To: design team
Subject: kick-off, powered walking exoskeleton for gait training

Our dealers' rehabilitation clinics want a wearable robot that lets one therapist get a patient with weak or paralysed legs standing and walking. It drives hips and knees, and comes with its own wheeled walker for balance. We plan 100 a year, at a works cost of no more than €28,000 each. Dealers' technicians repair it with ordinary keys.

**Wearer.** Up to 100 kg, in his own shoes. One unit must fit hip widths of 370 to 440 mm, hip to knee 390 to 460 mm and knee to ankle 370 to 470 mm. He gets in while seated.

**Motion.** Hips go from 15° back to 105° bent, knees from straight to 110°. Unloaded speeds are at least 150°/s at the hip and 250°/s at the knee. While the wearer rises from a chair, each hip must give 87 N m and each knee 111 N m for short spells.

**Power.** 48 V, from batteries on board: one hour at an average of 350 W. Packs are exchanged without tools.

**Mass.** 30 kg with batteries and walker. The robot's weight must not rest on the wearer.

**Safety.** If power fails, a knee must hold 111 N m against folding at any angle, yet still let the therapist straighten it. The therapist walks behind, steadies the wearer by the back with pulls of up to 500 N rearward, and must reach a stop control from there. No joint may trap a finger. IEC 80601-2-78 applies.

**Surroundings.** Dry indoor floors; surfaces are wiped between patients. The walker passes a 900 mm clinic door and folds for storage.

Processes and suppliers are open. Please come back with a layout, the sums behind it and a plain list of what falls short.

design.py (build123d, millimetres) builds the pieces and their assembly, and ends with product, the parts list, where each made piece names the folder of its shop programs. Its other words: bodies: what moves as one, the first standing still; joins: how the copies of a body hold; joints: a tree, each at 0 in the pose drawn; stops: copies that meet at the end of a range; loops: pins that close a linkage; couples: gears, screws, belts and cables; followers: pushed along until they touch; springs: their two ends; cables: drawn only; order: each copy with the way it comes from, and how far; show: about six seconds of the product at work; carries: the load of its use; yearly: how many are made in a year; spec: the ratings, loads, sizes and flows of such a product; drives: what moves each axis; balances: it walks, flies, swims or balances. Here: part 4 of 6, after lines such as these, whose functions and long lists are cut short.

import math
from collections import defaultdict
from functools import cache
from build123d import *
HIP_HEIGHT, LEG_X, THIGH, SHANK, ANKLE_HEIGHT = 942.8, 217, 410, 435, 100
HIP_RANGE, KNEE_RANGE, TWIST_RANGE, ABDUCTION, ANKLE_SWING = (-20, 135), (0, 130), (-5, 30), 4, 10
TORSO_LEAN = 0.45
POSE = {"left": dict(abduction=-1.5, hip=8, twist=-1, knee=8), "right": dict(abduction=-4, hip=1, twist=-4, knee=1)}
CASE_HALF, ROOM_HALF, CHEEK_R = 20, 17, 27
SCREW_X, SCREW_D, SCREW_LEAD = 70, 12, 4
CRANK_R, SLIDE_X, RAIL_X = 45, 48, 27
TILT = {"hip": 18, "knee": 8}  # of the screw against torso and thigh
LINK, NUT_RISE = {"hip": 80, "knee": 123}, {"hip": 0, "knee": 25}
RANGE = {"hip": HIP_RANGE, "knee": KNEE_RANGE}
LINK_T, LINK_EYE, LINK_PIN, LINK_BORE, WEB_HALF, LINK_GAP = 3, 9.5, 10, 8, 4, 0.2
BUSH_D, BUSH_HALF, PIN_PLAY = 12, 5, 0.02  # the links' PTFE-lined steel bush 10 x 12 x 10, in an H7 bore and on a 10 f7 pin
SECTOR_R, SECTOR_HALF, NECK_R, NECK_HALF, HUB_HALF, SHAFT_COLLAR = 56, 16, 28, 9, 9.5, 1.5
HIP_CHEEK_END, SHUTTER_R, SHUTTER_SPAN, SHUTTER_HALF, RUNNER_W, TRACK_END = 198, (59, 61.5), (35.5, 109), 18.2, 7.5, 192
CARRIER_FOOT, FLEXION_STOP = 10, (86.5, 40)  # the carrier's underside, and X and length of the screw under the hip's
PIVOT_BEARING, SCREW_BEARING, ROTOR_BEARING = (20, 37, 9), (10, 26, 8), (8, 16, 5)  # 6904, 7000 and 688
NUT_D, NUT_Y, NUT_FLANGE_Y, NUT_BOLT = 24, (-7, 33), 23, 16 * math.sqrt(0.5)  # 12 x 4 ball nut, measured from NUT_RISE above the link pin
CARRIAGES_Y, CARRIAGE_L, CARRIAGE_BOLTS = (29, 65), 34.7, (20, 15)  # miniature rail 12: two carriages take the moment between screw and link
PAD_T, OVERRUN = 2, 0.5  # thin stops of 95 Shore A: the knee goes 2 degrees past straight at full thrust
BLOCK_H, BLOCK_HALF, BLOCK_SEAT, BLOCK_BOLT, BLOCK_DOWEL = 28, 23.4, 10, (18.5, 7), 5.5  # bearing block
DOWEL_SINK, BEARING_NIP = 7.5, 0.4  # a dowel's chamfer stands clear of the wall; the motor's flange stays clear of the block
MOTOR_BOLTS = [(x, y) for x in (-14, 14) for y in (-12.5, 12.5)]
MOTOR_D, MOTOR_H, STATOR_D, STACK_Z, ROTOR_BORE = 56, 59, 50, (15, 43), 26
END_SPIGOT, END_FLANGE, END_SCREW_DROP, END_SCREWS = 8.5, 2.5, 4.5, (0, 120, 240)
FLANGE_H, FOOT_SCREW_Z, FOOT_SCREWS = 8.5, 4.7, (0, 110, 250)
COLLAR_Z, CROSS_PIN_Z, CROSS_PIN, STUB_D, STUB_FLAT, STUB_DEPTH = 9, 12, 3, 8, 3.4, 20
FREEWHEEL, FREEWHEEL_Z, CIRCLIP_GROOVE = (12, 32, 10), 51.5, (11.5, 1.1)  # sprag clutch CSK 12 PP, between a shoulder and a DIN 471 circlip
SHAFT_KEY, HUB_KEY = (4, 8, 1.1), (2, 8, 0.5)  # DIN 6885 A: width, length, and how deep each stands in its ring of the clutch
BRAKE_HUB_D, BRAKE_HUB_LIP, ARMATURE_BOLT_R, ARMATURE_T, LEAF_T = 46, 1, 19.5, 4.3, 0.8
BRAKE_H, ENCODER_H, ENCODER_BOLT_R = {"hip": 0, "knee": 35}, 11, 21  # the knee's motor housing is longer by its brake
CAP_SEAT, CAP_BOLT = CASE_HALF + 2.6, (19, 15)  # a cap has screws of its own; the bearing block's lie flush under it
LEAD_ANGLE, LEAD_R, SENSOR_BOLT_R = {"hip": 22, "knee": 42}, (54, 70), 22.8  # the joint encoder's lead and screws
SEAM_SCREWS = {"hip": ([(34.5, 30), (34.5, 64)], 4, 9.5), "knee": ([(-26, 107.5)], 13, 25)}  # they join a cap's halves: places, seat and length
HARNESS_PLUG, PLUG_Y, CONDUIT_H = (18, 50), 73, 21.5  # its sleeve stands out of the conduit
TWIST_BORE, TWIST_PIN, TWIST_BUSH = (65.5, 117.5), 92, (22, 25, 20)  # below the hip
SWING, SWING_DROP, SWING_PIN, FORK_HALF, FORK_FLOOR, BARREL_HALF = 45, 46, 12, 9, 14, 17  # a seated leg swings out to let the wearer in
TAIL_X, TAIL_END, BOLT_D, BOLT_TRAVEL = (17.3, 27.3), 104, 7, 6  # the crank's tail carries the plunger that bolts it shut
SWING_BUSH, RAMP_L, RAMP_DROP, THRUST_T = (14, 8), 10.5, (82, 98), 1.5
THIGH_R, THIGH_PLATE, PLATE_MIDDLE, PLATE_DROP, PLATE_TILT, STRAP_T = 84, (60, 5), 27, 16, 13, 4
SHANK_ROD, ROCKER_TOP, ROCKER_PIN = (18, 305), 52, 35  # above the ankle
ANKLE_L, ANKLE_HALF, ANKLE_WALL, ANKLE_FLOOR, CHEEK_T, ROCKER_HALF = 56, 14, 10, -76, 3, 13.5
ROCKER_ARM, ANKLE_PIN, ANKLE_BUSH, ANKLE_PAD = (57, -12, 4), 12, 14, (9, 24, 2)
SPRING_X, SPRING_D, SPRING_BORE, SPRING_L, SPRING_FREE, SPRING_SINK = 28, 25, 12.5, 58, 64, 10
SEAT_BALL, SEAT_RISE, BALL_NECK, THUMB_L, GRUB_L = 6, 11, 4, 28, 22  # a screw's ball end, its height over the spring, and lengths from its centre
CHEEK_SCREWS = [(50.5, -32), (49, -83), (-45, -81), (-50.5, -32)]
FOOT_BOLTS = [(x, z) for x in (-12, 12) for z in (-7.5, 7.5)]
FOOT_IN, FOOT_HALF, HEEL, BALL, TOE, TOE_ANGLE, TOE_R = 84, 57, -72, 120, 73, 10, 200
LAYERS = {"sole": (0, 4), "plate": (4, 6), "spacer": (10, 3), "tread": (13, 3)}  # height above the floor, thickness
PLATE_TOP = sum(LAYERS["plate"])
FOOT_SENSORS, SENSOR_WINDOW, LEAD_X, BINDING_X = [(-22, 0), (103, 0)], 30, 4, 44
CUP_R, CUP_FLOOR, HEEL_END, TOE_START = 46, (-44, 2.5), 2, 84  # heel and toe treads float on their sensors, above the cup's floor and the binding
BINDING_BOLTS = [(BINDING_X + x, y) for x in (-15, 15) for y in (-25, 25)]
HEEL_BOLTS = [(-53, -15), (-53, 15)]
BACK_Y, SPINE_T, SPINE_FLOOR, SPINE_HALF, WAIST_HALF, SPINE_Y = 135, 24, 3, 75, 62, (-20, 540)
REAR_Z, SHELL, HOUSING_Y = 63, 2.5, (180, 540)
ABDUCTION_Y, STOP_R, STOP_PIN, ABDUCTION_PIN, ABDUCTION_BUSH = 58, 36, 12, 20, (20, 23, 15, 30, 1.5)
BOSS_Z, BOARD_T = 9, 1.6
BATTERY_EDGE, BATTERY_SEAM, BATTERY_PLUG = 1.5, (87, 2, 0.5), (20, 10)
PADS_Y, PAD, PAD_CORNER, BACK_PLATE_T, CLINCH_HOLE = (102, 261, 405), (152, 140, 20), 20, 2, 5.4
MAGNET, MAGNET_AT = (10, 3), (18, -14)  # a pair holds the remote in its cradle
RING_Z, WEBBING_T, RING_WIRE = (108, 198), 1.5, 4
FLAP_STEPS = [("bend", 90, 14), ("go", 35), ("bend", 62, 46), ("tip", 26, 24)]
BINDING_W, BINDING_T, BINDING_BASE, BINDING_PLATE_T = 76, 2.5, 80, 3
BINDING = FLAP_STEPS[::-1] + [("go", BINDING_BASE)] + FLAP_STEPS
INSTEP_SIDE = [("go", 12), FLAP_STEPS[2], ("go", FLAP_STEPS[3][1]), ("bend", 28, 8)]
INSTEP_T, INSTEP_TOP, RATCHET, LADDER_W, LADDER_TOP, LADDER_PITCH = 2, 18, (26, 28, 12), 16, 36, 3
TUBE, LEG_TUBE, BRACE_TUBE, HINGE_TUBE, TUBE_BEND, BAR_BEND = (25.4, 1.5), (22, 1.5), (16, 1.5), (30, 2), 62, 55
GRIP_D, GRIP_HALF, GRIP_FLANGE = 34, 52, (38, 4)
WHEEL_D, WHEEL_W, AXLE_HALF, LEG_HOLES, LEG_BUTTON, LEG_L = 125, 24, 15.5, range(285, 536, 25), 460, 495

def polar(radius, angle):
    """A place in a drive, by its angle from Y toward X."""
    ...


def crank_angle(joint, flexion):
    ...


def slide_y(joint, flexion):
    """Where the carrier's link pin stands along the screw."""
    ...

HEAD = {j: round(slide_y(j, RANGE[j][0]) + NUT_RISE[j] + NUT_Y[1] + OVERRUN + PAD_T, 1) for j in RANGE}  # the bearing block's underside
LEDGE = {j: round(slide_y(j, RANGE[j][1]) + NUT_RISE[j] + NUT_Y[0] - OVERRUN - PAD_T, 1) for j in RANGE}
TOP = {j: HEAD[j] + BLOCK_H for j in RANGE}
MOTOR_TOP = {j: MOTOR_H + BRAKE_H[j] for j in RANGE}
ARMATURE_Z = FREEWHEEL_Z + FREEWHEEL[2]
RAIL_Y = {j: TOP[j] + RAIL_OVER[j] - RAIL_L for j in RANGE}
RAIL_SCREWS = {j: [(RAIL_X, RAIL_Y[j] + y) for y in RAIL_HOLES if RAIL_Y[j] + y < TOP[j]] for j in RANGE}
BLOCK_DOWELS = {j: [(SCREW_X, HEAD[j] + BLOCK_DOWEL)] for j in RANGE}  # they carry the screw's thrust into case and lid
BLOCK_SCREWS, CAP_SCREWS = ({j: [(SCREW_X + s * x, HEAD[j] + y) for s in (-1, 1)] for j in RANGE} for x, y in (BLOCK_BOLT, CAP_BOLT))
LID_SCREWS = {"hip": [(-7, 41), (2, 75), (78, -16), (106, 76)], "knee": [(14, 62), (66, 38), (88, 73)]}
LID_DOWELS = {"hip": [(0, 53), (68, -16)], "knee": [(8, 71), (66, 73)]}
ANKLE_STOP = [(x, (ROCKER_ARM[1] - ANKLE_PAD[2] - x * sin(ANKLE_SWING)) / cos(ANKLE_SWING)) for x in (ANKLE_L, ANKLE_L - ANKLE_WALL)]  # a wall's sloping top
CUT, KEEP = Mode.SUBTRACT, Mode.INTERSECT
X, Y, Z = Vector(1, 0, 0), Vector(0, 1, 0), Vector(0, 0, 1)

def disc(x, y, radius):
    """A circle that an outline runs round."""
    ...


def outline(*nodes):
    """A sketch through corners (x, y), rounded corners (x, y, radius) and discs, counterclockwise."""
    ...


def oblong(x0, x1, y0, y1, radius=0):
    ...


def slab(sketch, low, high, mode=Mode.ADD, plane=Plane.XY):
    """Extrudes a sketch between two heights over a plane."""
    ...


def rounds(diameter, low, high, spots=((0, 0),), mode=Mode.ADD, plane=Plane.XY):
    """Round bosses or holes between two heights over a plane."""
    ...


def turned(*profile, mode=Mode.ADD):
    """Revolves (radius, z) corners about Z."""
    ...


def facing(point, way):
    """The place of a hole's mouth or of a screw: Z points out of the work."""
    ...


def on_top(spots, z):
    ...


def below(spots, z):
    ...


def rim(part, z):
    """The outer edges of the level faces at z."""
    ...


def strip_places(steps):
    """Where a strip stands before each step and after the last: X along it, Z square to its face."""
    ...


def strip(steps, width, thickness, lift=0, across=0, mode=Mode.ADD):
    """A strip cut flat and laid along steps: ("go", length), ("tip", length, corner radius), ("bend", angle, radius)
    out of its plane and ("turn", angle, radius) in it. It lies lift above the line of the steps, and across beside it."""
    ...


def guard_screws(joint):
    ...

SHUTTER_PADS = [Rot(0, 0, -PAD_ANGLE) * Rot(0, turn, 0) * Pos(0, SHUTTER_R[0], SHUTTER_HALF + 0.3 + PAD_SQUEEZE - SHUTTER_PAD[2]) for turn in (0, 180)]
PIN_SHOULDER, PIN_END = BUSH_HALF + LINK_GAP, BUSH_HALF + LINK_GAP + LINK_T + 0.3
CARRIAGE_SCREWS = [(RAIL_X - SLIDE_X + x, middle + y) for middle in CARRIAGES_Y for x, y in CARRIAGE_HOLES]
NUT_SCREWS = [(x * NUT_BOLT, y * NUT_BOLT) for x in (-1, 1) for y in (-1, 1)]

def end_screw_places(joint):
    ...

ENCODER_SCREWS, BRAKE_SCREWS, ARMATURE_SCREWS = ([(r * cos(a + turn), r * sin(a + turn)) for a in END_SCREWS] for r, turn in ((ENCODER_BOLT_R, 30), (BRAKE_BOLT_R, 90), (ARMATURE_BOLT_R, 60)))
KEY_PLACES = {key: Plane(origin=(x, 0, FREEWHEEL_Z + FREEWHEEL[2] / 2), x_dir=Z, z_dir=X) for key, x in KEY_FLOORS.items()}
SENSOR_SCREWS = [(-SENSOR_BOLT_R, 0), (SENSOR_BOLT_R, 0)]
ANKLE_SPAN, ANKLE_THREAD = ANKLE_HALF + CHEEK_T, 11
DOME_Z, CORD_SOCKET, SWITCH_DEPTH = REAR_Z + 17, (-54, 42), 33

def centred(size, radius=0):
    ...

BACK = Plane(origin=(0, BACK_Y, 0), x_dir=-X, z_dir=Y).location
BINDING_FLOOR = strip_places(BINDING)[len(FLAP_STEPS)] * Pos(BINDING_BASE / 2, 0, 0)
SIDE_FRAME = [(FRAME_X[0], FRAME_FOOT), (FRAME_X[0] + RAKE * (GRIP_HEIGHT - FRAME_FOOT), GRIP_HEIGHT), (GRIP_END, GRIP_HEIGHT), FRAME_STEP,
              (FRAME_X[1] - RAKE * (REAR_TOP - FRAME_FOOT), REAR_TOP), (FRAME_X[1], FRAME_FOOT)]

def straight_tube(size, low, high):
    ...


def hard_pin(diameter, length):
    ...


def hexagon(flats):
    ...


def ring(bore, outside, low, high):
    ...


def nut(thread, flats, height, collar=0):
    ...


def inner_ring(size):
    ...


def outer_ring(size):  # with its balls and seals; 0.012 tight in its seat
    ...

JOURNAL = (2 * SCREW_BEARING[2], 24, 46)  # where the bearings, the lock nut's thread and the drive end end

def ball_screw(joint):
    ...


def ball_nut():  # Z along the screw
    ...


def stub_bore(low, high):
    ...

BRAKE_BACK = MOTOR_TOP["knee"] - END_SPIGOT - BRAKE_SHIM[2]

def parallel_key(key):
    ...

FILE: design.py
def make_hub_key():
    return parallel_key(HUB_KEY)


def make_circlip():
    lugs = [(7.2, -2.4), (7.2, 2.4)]
    with BuildPart() as clip:
        rounds(15, 0, 1)
        rounds(3.3, 0, 1, lugs)
        rounds(CIRCLIP_GROOVE[0], 0, 1, mode=CUT)
        rounds(1.7, 0, 1, lugs, CUT)
        slab(oblong(0, 10, -0.6, 0.6), 0, 1, CUT)
    return clip.part


def make_motor_encoder():
    with BuildPart() as body:
        rounds(49, 0, 2.5)
        rounds(34, 0, ENCODER_H)
        slab(oblong(-33, -15, -5, 5, 1), 0, 6)
        rounds(15, 0, ENCODER_H - 1.5, mode=CUT)
        rounds(3.4, 0, 3, ENCODER_SCREWS, CUT)
    return body.part


def encoder_hub():
    with BuildPart() as hub:
        rounds(14, 1, ENCODER_H - 3)
        add(stub_bore(0, ENCODER_H), mode=CUT)
    return hub.part


def make_joint_encoder():
    with BuildPart() as reader:
        rounds(36, 0, 5)
        slab(oblong(-26, 26, -4, 4, 3), 0, 1.5)
        rounds(3.4, 0, 2, SENSOR_SCREWS, CUT)
    return reader.part


def puck(diameter, low, high):
    with BuildPart() as part:
        rounds(diameter, low, high)
    return part.part


def block_of(size, low, high, radius=0):
    with BuildPart() as part:
        slab(centred(size, radius), low, high)
    return part.part


def cam_lever(length):  # a quick-release lever on an M6 stud, shut; it lies along X
    with BuildPart() as lever:
        rounds(6, -length, 0)
        rounds(13, 0, 2)
        slab(outline(disc(0, 7, 5.5), (14, 9, 8), (38, 8.5, 1), (38, 12.5, 1)), -6, 6, plane=Plane.XZ)
    return lever.part


SPRING_TOP = ANKLE_FLOOR - SPRING_SINK + SPRING_L


def ball_ended(length):
    """An M8 shank; Z from its ball's centre."""
    Sphere(SEAT_BALL / 2)
    rounds(4.5, 0, BALL_NECK)
    rounds(8, BALL_NECK, length)


def make_ball_end_screw():
    with BuildPart() as screw:
        ball_ended(GRUB_L)
        slab(hexagon(4), GRUB_L - 4, GRUB_L, CUT)
    return screw.part


def make_thumb_screw():
    with BuildPart() as screw:
        ball_ended(THUMB_L)
        turned((0, THUMB_L), (10, THUMB_L, 2), (10, THUMB_L + 14, 4), (0, THUMB_L + 14))
        rounds(26, -4, 4, [(0, THUMB_L + 24)], plane=Plane.XZ)
        rounds(14, -4, 4, [(0, THUMB_L + 24)], CUT, Plane.XZ)
    return screw.part


def make_cell_block():  # 26 cells of size 18650 in holders, with the protection board beneath
    with BuildPart() as cells:
        rounds(18.4, 0, 65, [(9.3 + 18.6 * k, z) for k in range(13) for z in (10.7, 30.3)], plane=Plane.YZ)
        for x in (-1, 60):
            slab(oblong(x, x + 6, 0, 242), 0, 41)
        slab(oblong(0, 62, -8, 0), 4, 37)
    return cells.part


def make_latch_pin():  # index plunger M8 x 1, pin out
    with BuildPart() as pin:
        turned((0, -19), (2, -19, 1), (2, -15), (4, -15), (4, 0), (4, 5.3), (6, 5.3), (6, 15), (9, 17), (9, 22.3, 2), (0, 22.3))
        slab(hexagon(10), 0, 5)
    return pin.part


def make_swing_plunger():  # Z from the face of the crank's tail
    length = TAIL_X[1] - TAIL_X[0]
    with BuildPart() as body:
        rounds(10, -length, 0)
        slab(hexagon(13), 0, 4)
        rounds(BOLT_D, -length, 4, mode=CUT)
    return body.part


def make_swing_bolt():
    tip, r = TAIL_X[0] - TAIL_X[1] - BOLT_TRAVEL, BOLT_D / 2 - 0.03
    with BuildPart() as bolt:
        turned((0, tip), (r, tip, 1.5), (r, 4), (9, 4), (9, 10), (12.5, 12), (12.5, 17, 2), (0, 17))
    return bolt.part


def panel_part(thread, head, proud, depth):
    with BuildPart() as part:
        turned((0, -depth), (thread / 2, -depth), (thread / 2, 0), (head / 2, 0), (head / 2, proud, 1.5), (0, proud))
    return part.part


def make_d_ring():  # its straight bar lies along Y
    with BuildPart() as part:
        with BuildLine() as path:
            add(outline((0, -25, 4.5), (31, -25, 24), (31, 25, 24), (0, 25, 4.5)).edges())
        with BuildSketch(Plane.XZ):
            Circle(RING_WIRE / 2 - 0.01)
        sweep(path=path.wire())
    return part.part


def buckle(length, width, height):
    with BuildPart() as part:
        slab(centred((length, width), 4), 0, height)
        chamfer(rim(part, height), 1.5)
        slab(Sketch() + [oblong(s * (length / 2 - 6) - 1.5, s * (length / 2 - 6) + 1.5, 3.5 - width / 2, width / 2 - 3.5) for s in (-1, 1)], 0, height, CUT)
        slab(oblong(-length / 6, length / 6, 5 - width / 2, width / 2 - 5, 2), height - 2, height, CUT)
    return part.part


def make_wheel():
    r, half = WHEEL_D / 2, WHEEL_W / 2
    with BuildPart() as wheel:
        turned((6.1, -half - 3), (12, -half - 3), (12, -4), (r - 18, -4), (r - 18, -half), (r, -half, 11), (r, half, 11), (r - 18, half), (r - 18, 4), (12, 4), (12, half + 3), (6.1, half + 3))
        rounds(24, -5, 5, [polar(29, a) for a in range(0, 360, 72)], CUT)
    return wheel.part


def snap_clip(tube):  # a leaf spring along -X inside the tube, with a button on each end
    outside, wall = tube
    bearing = math.sqrt((outside - 2 * wall) ** 2 - 10 ** 2) / 2 - 0.05
    leaf = lambda inset, end: outline((end, bearing - inset), (-6, bearing - inset), (inset - 39, 2.7 - inset, 2.1 - inset), (inset - 39, inset - 2.7, 2.1 - inset), (-6, inset - bearing), (end, inset - bearing))
    with BuildPart() as clip:
        slab(leaf(0, 6), -5, 5, plane=Plane.XZ)
        slab(leaf(0.6, 7), -5, 5, CUT, Plane.XZ)
        for s in (-1, 1):
            turned(*[(0, s * bearing), (4, s * bearing), (4, s * (outside / 2 + 3.8), 2), (0, s * (outside / 2 + 3.8))][::s])
    return clip.part


def make_walker_tip():
    with BuildPart() as tip:
        turned((0, -8), (20, -8, 4), (20, 14, 3), (16, 18), (15, 44), (10.7, 44), (10.7, 0), (0, 0))
    return tip.part


def make_hip_ball_screw():
    return ball_screw("hip")


def make_hip_ball_nut():
    return ball_nut()


def make_knee_ball_screw():
    return ball_screw("knee")


def make_knee_ball_nut():
    return ball_nut()


def make_rotor():
    return ring(ROTOR_BORE, 33.8, *STACK_Z)


def make_motor_encoder_hub():
    return encoder_hub()


def make_joint_encoder_magnet():
    return puck(11.95, -8, -0.8)


def make_pivot_bearing_outer():
    return outer_ring(PIVOT_BEARING)


def make_pivot_bearing_inner():
    return inner_ring(PIVOT_BEARING)


def make_screw_bearing_outer():
    return outer_ring(SCREW_BEARING)


def make_screw_bearing_inner():
    return inner_ring(SCREW_BEARING)


def make_rotor_bearing_outer():
    return outer_ring(ROTOR_BEARING)


def make_rotor_bearing_inner():
    return inner_ring(ROTOR_BEARING)


def make_freewheel_outer():  # with its sprags and balls
    (_, outside, width), (key, _, depth) = FREEWHEEL, HUB_KEY
    with BuildPart() as part:
        straight_tube((outside, 2.6), 0, width)
        straight_tube((outside - 2, 5.7), 0.5, width - 0.5)
        slab(oblong(outside / 2 - depth - 0.1, outside, -key / 2, key / 2), 0, width, CUT)
    return part.part


def make_freewheel_inner():
    key, _, depth = SHAFT_KEY
    with BuildPart() as part:
        add(inner_ring(FREEWHEEL))
        slab(oblong(0, FREEWHEEL[0] / 2 + depth + 0.2, -key / 2, key / 2), 0, FREEWHEEL[2], CUT)
    return part.part


def make_swing_bush():
    return ring(SWING_PIN, SWING_BUSH[0] + 0.04, 0, SWING_BUSH[1])


def make_link_bush():
    return ring(LINK_PIN + PIN_PLAY, BUSH_D + 0.04, -BUSH_HALF, BUSH_HALF)


def make_stop_pin():
    return hard_pin(STOP_PIN + 0.018, 50)


def make_twist_pin():
    return hard_pin(6.04, 36)


def make_twist_bush():
    return ring(TWIST_BUSH[0], TWIST_BUSH[1] + 0.04, -TWIST_BUSH[2] / 2, TWIST_BUSH[2] / 2)


def make_ankle_bush():
    return ring(ANKLE_PIN, ANKLE_BUSH + 0.04, -12.5, 12.5)


def make_thrust_washer():
    return ring(12, 24.8, 0, THRUST_T)


def make_lock_nut():
    return nut(10, 16, 5)


def make_locking_nut_m6():
    return nut(6, 10, 5.2, 1.8)


def make_locking_nut_m4():
    return nut(4, 7, 3.2, 1.8)


def make_locking_nut_m8():
    return nut(8, 13, 6.8, 2.4)


def make_nut_m6():
    return nut(6, 10, 5.2)


def make_panel_nut_m16():
    return nut(16, 19, 3)


def make_panel_nut_m12():
    return nut(12, 17, 3)


def make_stop_button():
    return panel_part(16, 29, 12, 16)


def make_power_switch():
    return panel_part(16, 18, 2.3, SWITCH_DEPTH)


def make_cord_socket():
    return panel_part(12, 15, 18, 10)


def make_harness_plug():
    return puck(HARNESS_PLUG[0], 0, HARNESS_PLUG[1])


def make_thigh_lever():
    return cam_lever(24)


def make_shank_lever():
    return cam_lever(42)


def make_foot_sensor():
    return puck(28, 0, LAYERS['spacer'][1])


def make_battery_plug():
    return block_of(BATTERY_PLUG, 0, 12, 3)


def make_battery_vent():
    return puck(10, 0, 0.4)


def make_battery_socket():
    return block_of(BATTERY_PLUG, -14, 0)


def make_board_rest():
    with BuildPart() as rest:
        rounds(6, 0, BOSS_Z - SPINE_FLOOR)
        rounds(9.5, 0, 1)
    return rest.part


def make_latch_nut():
    return nut(8, 13, 4)


def make_handle_spacer():
    return ring(6.4, 12, 0, REAR_Z - SPINE_FLOOR)


def make_magnet():
    return puck(MAGNET[0], 0, MAGNET[1])


def make_cord_sleeve():  # the ribbed bend relief of the remote's cord
    with BuildPart() as sleeve:
        ribs = [corner for z in range(4, 24, 4) for corner in ((5 - z / 16, z), (2.8, z), (2.8, z + 1.5), (5 - z / 16, z + 1.5))]
        turned((1.8, -4), (2.7, -4), (2.7, 0), (5, 0), *ribs, (3.5, 25), (1.8, 25))
    return sleeve.part


def make_display():
    return block_of((118, 74), -5, 0)


def make_ladder_lock():
    return buckle(36, 32, 7)


def make_rail_slider():  # rides on a shoulder strap's rail, which lies along X; the chest strap is sewn to its eye on +Y
    with BuildPart() as slider:
        slab(oblong(-13, 13, -7.5, 20, 4), 0, 5.5)
        slab(oblong(-14, 14, -4.5, 4.5), 0, 3, CUT)
        slab(oblong(-20, 20, 7.5, 21), 0, WEBBING_T, CUT)
        slab(oblong(-10.5, 10.5, 12, 16, 1), 0, 5.5, CUT)
    return slider.part


def make_clinch_nut():
    with BuildPart() as part:
        turned((2, -0.9), (CLINCH_HOLE / 2, -0.9), (CLINCH_HOLE / 2, 0), (3.95, 0), (3.95, 2), (2, 2))
    return part.part


def make_sleeve_nut():
    with BuildPart() as part:
        turned((2, 0.5 - STRAP_T), (2.75, 0.5 - STRAP_T), (2.75, 0), (7, 0), (7, 0.6), (5, 1.6), (2, 1.6))
        slab(centred((16, 1.2)), 0.8, 2, CUT)
    return part.part


def make_chest_buckle():
    return buckle(52, 26, 9)


def make_ratchet_buckle():  # the ladder strap runs through it, under the pawl
    with BuildPart() as part:
        add(buckle(*RATCHET))
        slab(centred((30, LADDER_W + 1)), 0.8, INSTEP_T + 2.2, CUT)
    return part.part


LADDER = [INSTEP_SIDE[0], ("bend", 40, FLAP_STEPS[2][2]), ("go", 31.6), ("bend", 50, 8), ("tip", LADDER_TOP, 6)]


def make_ladder_strap():
    with BuildPart() as strap:
        strip(LADDER, LADDER_W, INSTEP_T, -INSTEP_T)
        teeth = [outline((x, 0.5), (x, -1), (x + LADDER_PITCH - 0.5, 0), (x + LADDER_PITCH - 0.5, 0.5)) for x in range(0, LADDER_TOP - 6, LADDER_PITCH)]
        slab(Sketch() + teeth, -5, 5, plane=Plane(strip_places(LADDER)[-2] * Pos(0, 0, -INSTEP_T) * Plane.XZ.location))
    return strap.part


def make_foot_plug():
    return puck(9, -18, 18)


def make_wide_washer_m5():
    return ring(5.3, 15, 0, 1.2)


def grip_along(path):
    bore, (flange, thick) = TUBE[0] - 0.8, GRIP_FLANGE
    with BuildPart() as grip:
        with BuildSketch(Plane(origin=path @ 0, z_dir=path % 0)):
            Circle(GRIP_D / 2)
            Circle(bore / 2, mode=CUT)
        sweep(path=path)
        with Locations(facing(path @ 0, path % 0), facing(path @ 1, -(path % 1))):
            add(ring(GRIP_D - 2, flange, 0, thick))
    return grip.part


def make_walker_grip():
    return grip_along(Line((0, 0, -GRIP_HALF), (0, 0, GRIP_HALF)))


def make_walker_lower_grip():  # on the frame's step, for rising from the chair
    frame, middle = Wire(FilletPolyline(*SIDE_FRAME[2:], radius=TUBE_BEND).edges()), (Vector(SIDE_FRAME[3]) + Vector(SIDE_FRAME[4])) / 2
    return grip_along(frame.trim(*[frame.param_at_point(middle) + s * GRIP_HALF / frame.length for s in (-1, 1)]))


def make_leg_snap_clip():
    return snap_clip(LEG_TUBE)


def make_axle_sleeve():
    return ring(8.4, 12, -AXLE_HALF, AXLE_HALF)


def make_washer_m8():
    return ring(8.4, 16, 0, 1.6)


# ======== Where each copy goes, and in which order
places, bodies = defaultdict(list), defaultdict(list, torso=[])
order, joins, joints, stops, loops, couples, followers, springs, cables, drives = ([] for _ in range(10))


def at(frame, *point):
    return list((frame * Pos(*point or (0, 0, 0))).position)


def toward(frame, way):
    return list((frame * Pos(way)).position - frame.position)


def lay(piece, body, place):
    places[piece].append(place)
    bodies[body].append(name := f"{piece}-{len(places[piece])}")
    return name


def put(steps, piece, body, place, way=Z, travel=60, join=None, also=()):
    """Lays a copy that comes in from way, in its own axes. also: the other parts of the same bought unit."""
    name = lay(piece, body, place)
    steps.append({"put": [name, *[lay(*part) for part in also]], "from": toward(place, way), "travel": travel})
    if join:
        joins.append([name, *join])
    return steps[-1]["put"] if also else name


def screw_in(steps, piece, body, frame, mouths, travel=45):
    names = [lay(piece, body, frame * mouth) for mouth in mouths]
    steps.append({"put": names, "from": toward(frame * mouths[0], Z), "travel": travel})
    return names


def fit(steps, name, group, frame, way, travel):
    """Brings in what was built aside."""
    steps += [{"group": name, "steps": group}, {"put": ["@" + name], "from": toward(frame, way), "travel": travel}]


def sew_on(steps, piece, body, place, *others):
    name = lay(piece, body, place)
    steps.append({"put": [name], "in_place": "wound"})
    joins.extend([name, other, "sew"] for other in others)
    return name


def joint_at(name, kind, on, moves, frame, axis, span=None, now=0, between=None, **words):
    joints.append({"name": name, "type": kind, "on": on, "moves": moves, "at": at(frame), "axis": toward(frame, axis), **words})
    if span:
        joints[-1]["range"] = [end - now for end in span]
    for end, pair in zip(span or (), between or ()):
        stops.append({"joint": name, "at": end - now, "between": pair})


def cable(diameter, *points, finish="black rubber"):
    """points: (body, frame, place, direction)"""
    cables.append({"d": diameter, "finish": finish, "through": [[body, at(frame, *place), toward(frame, Vector(way).normalized())] for body, frame, place, way in points]})


UP_SCREW = Rot(-90, 0, 0)  # Z along a drive's Y
OVER = Rot(180, 0, 0)
LIMB = Rot(0, 0, -90)
FORWARD_VIEW = Plane(origin=(0, 0, 0), x_dir=-Y, z_dir=-X).location
TORSO = Pos(0, 0, HIP_HEIGHT) * Rot(0, TORSO_LEAN, 0)
PACK = TORSO * BACK
SIDES = {"left": 1, "right": -1}


def off_the_floor(side):
    """A leg is fitted, and swings on its passive joints, with its foot raised."""
    return {f"{side} hip": 55, f"{side} knee": 45}


def build_brake_hub(steps, name, rotor, motor, shaft):
    """The clutch locks as the knee bends, so a braked leg can still be straightened. The brake's 3.2 N m loads its keys with 120 and 70 MPa."""
    aside, clutch, armature = [], motor * Pos(0, 0, FREEWHEEL_Z), motor * Pos(0, 0, ARMATURE_Z)
    hub = put(aside, "Brake hub", rotor, motor)
    _, inner = put(aside, "Freewheel outer", rotor, clutch, join=(hub, "glue"), also=[("Freewheel inner", rotor, clutch)])
    joins.append([inner, shaft, "glue"])  # retaining compound holds both rings on their shoulders, so the armature has no end float
    put(aside, "Hub key", rotor, motor * KEY_PLACES["Hub key"].location, X, 20, (hub, "glue"))
    put(aside, "Brake disc", rotor, armature)
    screw_in(aside, "Button screw M3x8", rotor, armature, on_top(ARMATURE_SCREWS, LEAF_T))
    fit(steps, name + " brake hub", aside, motor, Z, 70)
    put(steps, "Circlip", rotor, armature, join=(shaft, "snap"))


def build_drive(joint, side, frame, fixed, moving):
    """A whole drive with its crank. Gives its steps, its case and its crank."""
    name, kind, flexion = f"{side} {joint}", joint.capitalize(), POSE[side][joint]
    hand = SIDES[side] * (1 if joint == "hip" else -1)  # the lid is on the outer side
    out = Z * hand
    outside = lambda spots, z: (on_top if hand > 0 else below)(spots, hand * z)
    inside = lambda spots, z: (below if hand > 0 else on_top)(spots, -hand * z)
    slide, link, rotor, y = name + " nut", name + " link", name + " rotor", slide_y(joint, flexion)
    on_screw = lambda height: frame * Pos(SCREW_X, height, 0) * UP_SCREW
    pin, crank_place, motor = frame * Pos(SLIDE_X, y, 0), frame * Rot(0, 0, TILT[joint] - flexion), on_screw(TOP[joint])
    crank_pin, nut_place = polar(CRANK_R, crank_angle(joint, flexion)), on_screw(y + NUT_RISE[joint])

    train, aside = [], []
    carrier = put(train, f"{kind} nut carrier", slide, pin)
    put(train, "Link bush", slide, pin, join=(carrier, "press"))
    crank = put(aside, f"{kind} crank", moving, crank_place)
    axle = put(aside, "Joint shaft", moving, crank_place, join=(crank, "press"))
    put(aside, "Link bush", moving, frame * Pos(*crank_pin), join=(crank, "press"))
    lean = Rot(0, 0, math.degrees(math.atan2(crank_pin[1] - y, crank_pin[0] - SLIDE_X)))
    pinned, on_pins = [], lambda turn: pin * lean * turn * Pos(0, 0, PIN_SHOULDER)
    first = put(pinned, f"{kind} link", link, on_pins(Location()))
    pins = [put(pinned, "Link pin", link, place, -Z, join=(first, "press")) for place in (frame * Pos(*crank_pin), pin)]
    fit(aside, name + " pinned link", pinned, frame, Z, 40)
    fit(train, name + " crank", aside, frame, Z, 60)
    second = put(train, f"{kind} link", link, on_pins(OVER))
    joins.extend([p, second, "press"] for p in pins)
    for half, way in (("A", Z), ("B", -Z)):
        put(train, f"{kind} guard {half}", moving, crank_place, way)
    screw_in(train, "Tapping screw 2.9x25", moving, crank_place, on_top(guard_screws(joint), SECTOR_HALF - 3))
    if joint == "hip":
        aside = []
        shutter = put(aside, "Hip shutter", name + " shutter", frame)
        drags = [put(aside, "Shutter pad", name + " shutter", frame * place, join=(shutter, "glue")) for place in SHUTTER_PADS]
        fit(train, name + " shutter", aside, frame, Vector(1, -0.4, 0).normalized(), 70)
        followers.append({"joint": name + " shutter", "between": [shutter, crank], "pushed": True})

    aside = []
    screw, traveller = put(train, f"{kind} ball screw", rotor, on_screw(HEAD[joint] + BLOCK_SEAT), travel=180, also=[(f"{kind} ball nut", slide, nut_place)])
    screw_in(train, "Cap screw M4x20", slide, nut_place, on_top(NUT_SCREWS, NUT_Y[1]), 200)
    block = put(aside, "Bearing block", fixed, on_screw(HEAD[joint]))
    put(aside, "Stop pad", fixed, on_screw(HEAD[joint] - PAD_T), -Z, join=(block, "glue"))
    for face in (outside, inside):
        put(aside, "Dowel 6x12", fixed, frame * face(BLOCK_DOWELS[joint], ROOM_HALF - DOWEL_SINK)[0], join=(block, "press"))
    for k in range(2):
        place = on_screw(HEAD[joint] + BLOCK_SEAT + k * SCREW_BEARING[2])
        _, inner = put(aside, "Screw bearing outer", fixed, place, join=(block, "press"), also=[("Screw bearing inner", rotor, place)])
        joins.append([inner, screw, "press"])
    fit(train, name + " bearing block", aside, frame, Y, 80)
    put(train, "Lock nut", rotor, on_screw(HEAD[joint] + BLOCK_SEAT + JOURNAL[0]))
    put(train, "Motor flange", fixed, motor)
    screw_in(train, "Cap screw M4x12", fixed, motor, on_top(MOTOR_BOLTS, FLANGE_H - 4))
    shaft = put(train, f"{kind} rotor shaft", rotor, motor, travel=80)
    joins.append([put(train, "Dowel 3x28", rotor, motor * facing((-14, 0, CROSS_PIN_Z), X), join=(shaft, "press")), screw, "press"])
    if BRAKE_H[joint]:
        put(train, "Shaft key", rotor, motor * KEY_PLACES["Shaft key"].location, travel=30)
    housing = put(train, "Knee motor housing" if BRAKE_H[joint] else "Motor housing", fixed, motor, travel=120)
    stator, magnets = put(train, "Stator", fixed, motor, travel=120, join=(housing, "glue"), also=[("Rotor", rotor, motor)])
    joins.append([magnets, shaft, "glue"])
    aside, place, end = [], motor * Pos(0, 0, MOTOR_TOP[joint] - END_SPIGOT), motor * Pos(0, 0, MOTOR_TOP[joint] + END_FLANGE)
    plate = put(aside, "Motor end plate", fixed, motor * Pos(0, 0, MOTOR_TOP[joint]))
    joins.append([put(aside, "Rotor bearing outer", fixed, place, -Z, join=(plate, "press"), also=[("Rotor bearing inner", rotor, place)])[1], shaft, "glue"])
    if BRAKE_H[joint]:
        build_brake_hub(train, name, rotor, motor, shaft)
        put(aside, "Brake shim", fixed, motor * Pos(0, 0, BRAKE_BACK), -Z)
        put(aside, "Brake body", fixed, motor, -Z)
        screw_in(aside, "Sunk screw M3x16", fixed, end, on_top(BRAKE_SCREWS, 0))
    fit(train, name + " end plate", aside, motor, Z, 70)
    for mouth in end_screw_places(joint):
        screw_in(train, "Sunk screw M3x8", fixed, motor, [mouth])
    joins.append([put(train, "Motor encoder", fixed, end, also=[("Motor encoder hub", rotor, end)])[1], shaft, "glue"])
    screw_in(train, "Cap screw M3x8", fixed, end, on_top(ENCODER_SCREWS, 2.5))

    steps, aside = [], []
    case = put(steps, f"{kind} case {side}", fixed, frame)
    lid = put(aside, f"{kind} lid {side}", fixed, frame)
    for group, seat_in, mouth in ((steps, case, inside([(0, 0)], HUB_HALF)), (aside, lid, outside([(0, 0)], HUB_HALF))):
        place = frame * mouth[0]
        joins.append([put(group, "Pivot bearing outer", fixed, place, -Z, join=(seat_in, "press"), also=[("Pivot bearing inner", moving, place)])[1], axle, "press"])
    put(steps, "Stop pad", fixed, on_screw(LEDGE[joint]) * Rot(0, 0, -90 if joint == "hip" else 90 + 90 * hand), Y, join=(case, "glue"))
    on_rail = lambda height: frame * Pos(RAIL_X, height, -hand * ROOM_HALF) * Rot(0, 90 - 90 * hand, 0)
    put(steps, "Guide rail", fixed, on_rail(RAIL_Y[joint]), also=[("Guide carriage", slide, on_rail(y + middle)) for middle in CARRIAGES_Y])
    screw_in(steps, "Sunk screw M4x10", fixed, frame, inside(RAIL_SCREWS[joint], CASE_HALF))
    for mouth in outside(LID_DOWELS[joint], ROOM_HALF - DOWEL_SINK):
        put(steps, "Dowel 6x12", fixed, frame * mouth, join=(case, "press"))
    fit(steps, name + " train", train, frame, out, 70)
    screw_in(steps, "Cap screw M3x10", slide, pin, outside(CARRIAGE_SCREWS, WEB_HALF - 1))
    fit(steps, name + " lid", aside, frame, out, 40)
    screw_in(steps, "Sunk screw M4x12", fixed, frame, outside(LID_SCREWS[joint], CASE_HALF))
    for face, way in ((outside, out), (inside, -out)):
        half = f"{kind}{' inlet' * (joint == 'hip' and face is inside)} cap {'A' if way.Z > 0 else 'B'}"
        screw_in(steps, "Sunk screw M4x12", fixed, frame, face(BLOCK_SCREWS[joint], CASE_HALF))
        put(steps, half, fixed, frame * Pos(SCREW_X, TOP[joint], 0), way)
        screw_in(steps, "Button screw M3x10", fixed, frame, face(CAP_SCREWS[joint], CAP_SEAT))
    spots, head, length = SEAM_SCREWS[joint]
    screw_in(steps, f"Tapping screw 2.9x{length}", fixed, frame * Pos(SCREW_X, TOP[joint], 0), on_top(spots, head))
    if joint == "hip":  # For each 10 mm that the thigh is under 410, this stop goes in 3 mm and takes 4.5 degrees off the flexion: the knee's cap stays clear of the hip's.
        screw_in(steps, "Set screw M6x40", fixed, frame, [facing((FLEXION_STOP[0], slide_y(joint, RANGE[joint][1]) + CARRIER_FOOT - OVERRUN - FLEXION_STOP[1], 0), -Y)], 60)
        joint_at(name + " shutter", "hinge", fixed, name + " shutter", frame, -Z, (0, TRACK_END - SHUTTER_SPAN[1]), holds_by=[drags[hand > 0], case])
    sensor = frame * Rot(0, 0, -LEAD_ANGLE[joint]) * Rot(0, 90 - 90 * hand, 0) * Pos(0, 0, CASE_HALF)
    joins.append([put(steps, "Joint encoder", fixed, sensor, also=[("Joint encoder magnet", moving, sensor)])[1], axle, "glue"])
    put(steps, "Pivot cover", fixed, sensor)
    screw_in(steps, "Button screw M3x10", fixed, sensor, on_top(SENSOR_SCREWS, 4))

    joint_at(name, "hinge", fixed, moving, frame, -Z, RANGE[joint], flexion)
    joint_at(slide, "slide", fixed, slide, frame * Pos(SCREW_X, y, 0), Y, [slide_y(joint, f) for f in RANGE[joint][::-1]], y)
    joint_at(link, "hinge", slide, link, pin, Z)
    joint_at(rotor, "hinge", fixed, rotor, motor, Z)
    loops.append({"between": [link, moving], "at": at(frame, *crank_pin, 0), "axis": toward(frame, Z)})
    couples.append({"follows": rotor, "drive": slide, "ratio": -360 / SCREW_LEAD, "between": [screw, traveller], "unit": True})
    # 0.8 and 2.4 N m at the motor give 1.1 and 3.4 kN. The ratings hold where the lever is 36 mm or more, as on leaving the chair. Peak N m by flexion:
    # hip 70 at -20, 124 at 0, 153 at 30, 121 at 90, 114 at 110; knee 80 at 0, 141 at 30, 151 at 60, 128 at 90, 105 at 110, 79 at 130. Rated is a third of each.
    # The speeds are without load. Against bending, the brake holds 210 N m at 90 degrees, 172 at 110 and 130 with the knee straight.
    drives.append({"joint": name, "by": [stator, magnets], "rated": 40, "peak": 111, "speed": 300 if joint == "knee" else 180, "brake": bool(BRAKE_H[joint])})
    return steps, case, crank

def build_foot(side, frame, shank):
    """Foot, ankle and shank rod; frame is the shank's, at the ankle."""
    s, foot, steps = SIDES[side], f"{side} foot", []
    ankle = frame * FORWARD_VIEW
    floor = frame * Pos(-s * FOOT_IN, 0, -ANKLE_HEIGHT) * LIMB
    housing = put(steps, "Ankle housing", foot, ankle)
    wall_top = Pos((Vector(ANKLE_STOP[0]) + Vector(ANKLE_STOP[1])) / 2) * Rot(0, 0, -ANKLE_SWING) * UP_SCREW
    pads = [put(steps, "Ankle pad", foot, ankle * Rot(0, turn, 0) * wall_top, join=(housing, "glue")) for turn in (180, 0)]
    aside = []
    rocker = put(aside, "Ankle rocker", shank, ankle)
    put(aside, "Ankle bush", shank, ankle, join=(rocker, "press"))
    rod = put(aside, "Shank rod", shank, frame * Rot(0, 0, -90 * s), join=(rocker, "glue"))
    put(aside, "Dowel 6x26", shank, ankle * Pos(0, ROCKER_PIN, -13), join=(rocker, "press"))
    for x in (SPRING_X, -SPRING_X):
        button = ankle * Pos(x, SPRING_TOP, 0) * UP_SCREW
        put(aside, "Thumb screw" if x > 0 else "Ball end screw", shank, button * Pos(0, 0, SEAT_RISE))
        base = ankle * Pos(x, SPRING_TOP - SPRING_L, 0)
        coil = put(steps, "Ankle spring", foot, base * UP_SCREW)
        put(steps, "Spring seat", shank, button)
        springs.append({"copy": coil, "from": [foot, at(base)], "to": [shank, at(button)]})
    fit(steps, f"{side} rocker", aside, ankle, Y, 60)
    cheeks = []
    for way, z, face in ((Z, ANKLE_HALF, on_top), (-Z, -ANKLE_HALF - CHEEK_T, below)):
        cheeks.append(put(steps, "Ankle cheek", foot, ankle * Pos(0, 0, z), way))
        screw_in(steps, "Button screw M4x10", foot, ankle, face(CHEEK_SCREWS, way.Z * (ANKLE_HALF + CHEEK_T)))
    axle = ankle * Rot(90 + 90 * s, 0, 0)
    pivot = put(steps, "Ankle pin", foot, axle, join=(cheeks[s > 0], "press"))
    put(steps, "Wide washer M5", foot, axle * OVER * Pos(0, 0, ANKLE_SPAN))
    screw_in(steps, "Button screw M5x10", foot, axle, below([(0, 0)], -ANKLE_SPAN - 1.2))
    joins.append([pivot, cheeks[s < 0], "glue"])  # retaining compound

    plate = put(steps, f"Footplate {side}", foot, floor, -Z)
    screw_in(steps, "Sunk screw M5x16", foot, floor, below([(x, s * FOOT_IN + z) for x, z in FOOT_BOLTS], LAYERS["plate"][0]))
    put(steps, f"Sole {side}", foot, floor, -Z, join=(plate, "glue"))
    top = floor * Pos(0, 0, PLATE_TOP)
    put(steps, "Heel cup", foot, top)
    screw_in(steps, "Sunk screw M4x8", foot, top, on_top(HEEL_BOLTS, CUP_FLOOR[1]))
    for spot in FOOT_SENSORS:
        put(steps, "Foot sensor", foot, top * Pos(*spot), join=(plate, "glue"))
    spacer = put(steps, f"Sensor spacer {side}", foot, floor, join=(plate, "glue"))
    put(steps, "Tread", foot, floor, join=(spacer, "glue"))
    spacer = put(steps, "Heel spacer", foot, top, join=(plate, "glue"))
    put(steps, "Heel tread", foot, floor * Pos(0, 0, LAYERS["tread"][0]), join=(spacer, "glue"))
    across = lambda turn: top * Pos(BINDING_X, 0, 0) * Rot(0, 0, turn) * BINDING_FLOOR.inverse()
    binding = put(steps, "Foot binding", foot, across(90), Vector(toward(BINDING_FLOOR, Z)))
    put(steps, "Binding plate", foot, top * Pos(0, 0, BINDING_T))
    steps[-1] = {"put": steps[-1]["put"], "path": [toward(top, Z * 25), toward(top, X * 200)]}
    screw_in(steps, "Sunk screw M4x10", foot, top, on_top(BINDING_BOLTS, BINDING_T + BINDING_PLATE_T), 25)
    inner, outer = (across(90 * way) * strip_places(BINDING)[-3] * Pos(-INSTEP_SIDE[0][1], 0, 0) for way in (-s, s))
    strap = sew_on(steps, "Instep strap", foot, inner, binding)
    put(steps, "Ratchet buckle", foot, inner * strip_places(INSTEP_SIDE)[-1] * Pos(INSTEP_TOP - RATCHET[0] / 2, 0, -INSTEP_T) * OVER, join=(strap, "sew"))
    sew_on(steps, "Ladder strap", foot, outer, binding)
    joint_at(f"{side} ankle", "hinge", shank, foot, ankle, Z, (-ANKLE_SWING, ANKLE_SWING), 0, [[rocker, pad] for pad in pads], after=off_the_floor(side))
    return steps, rod, floor
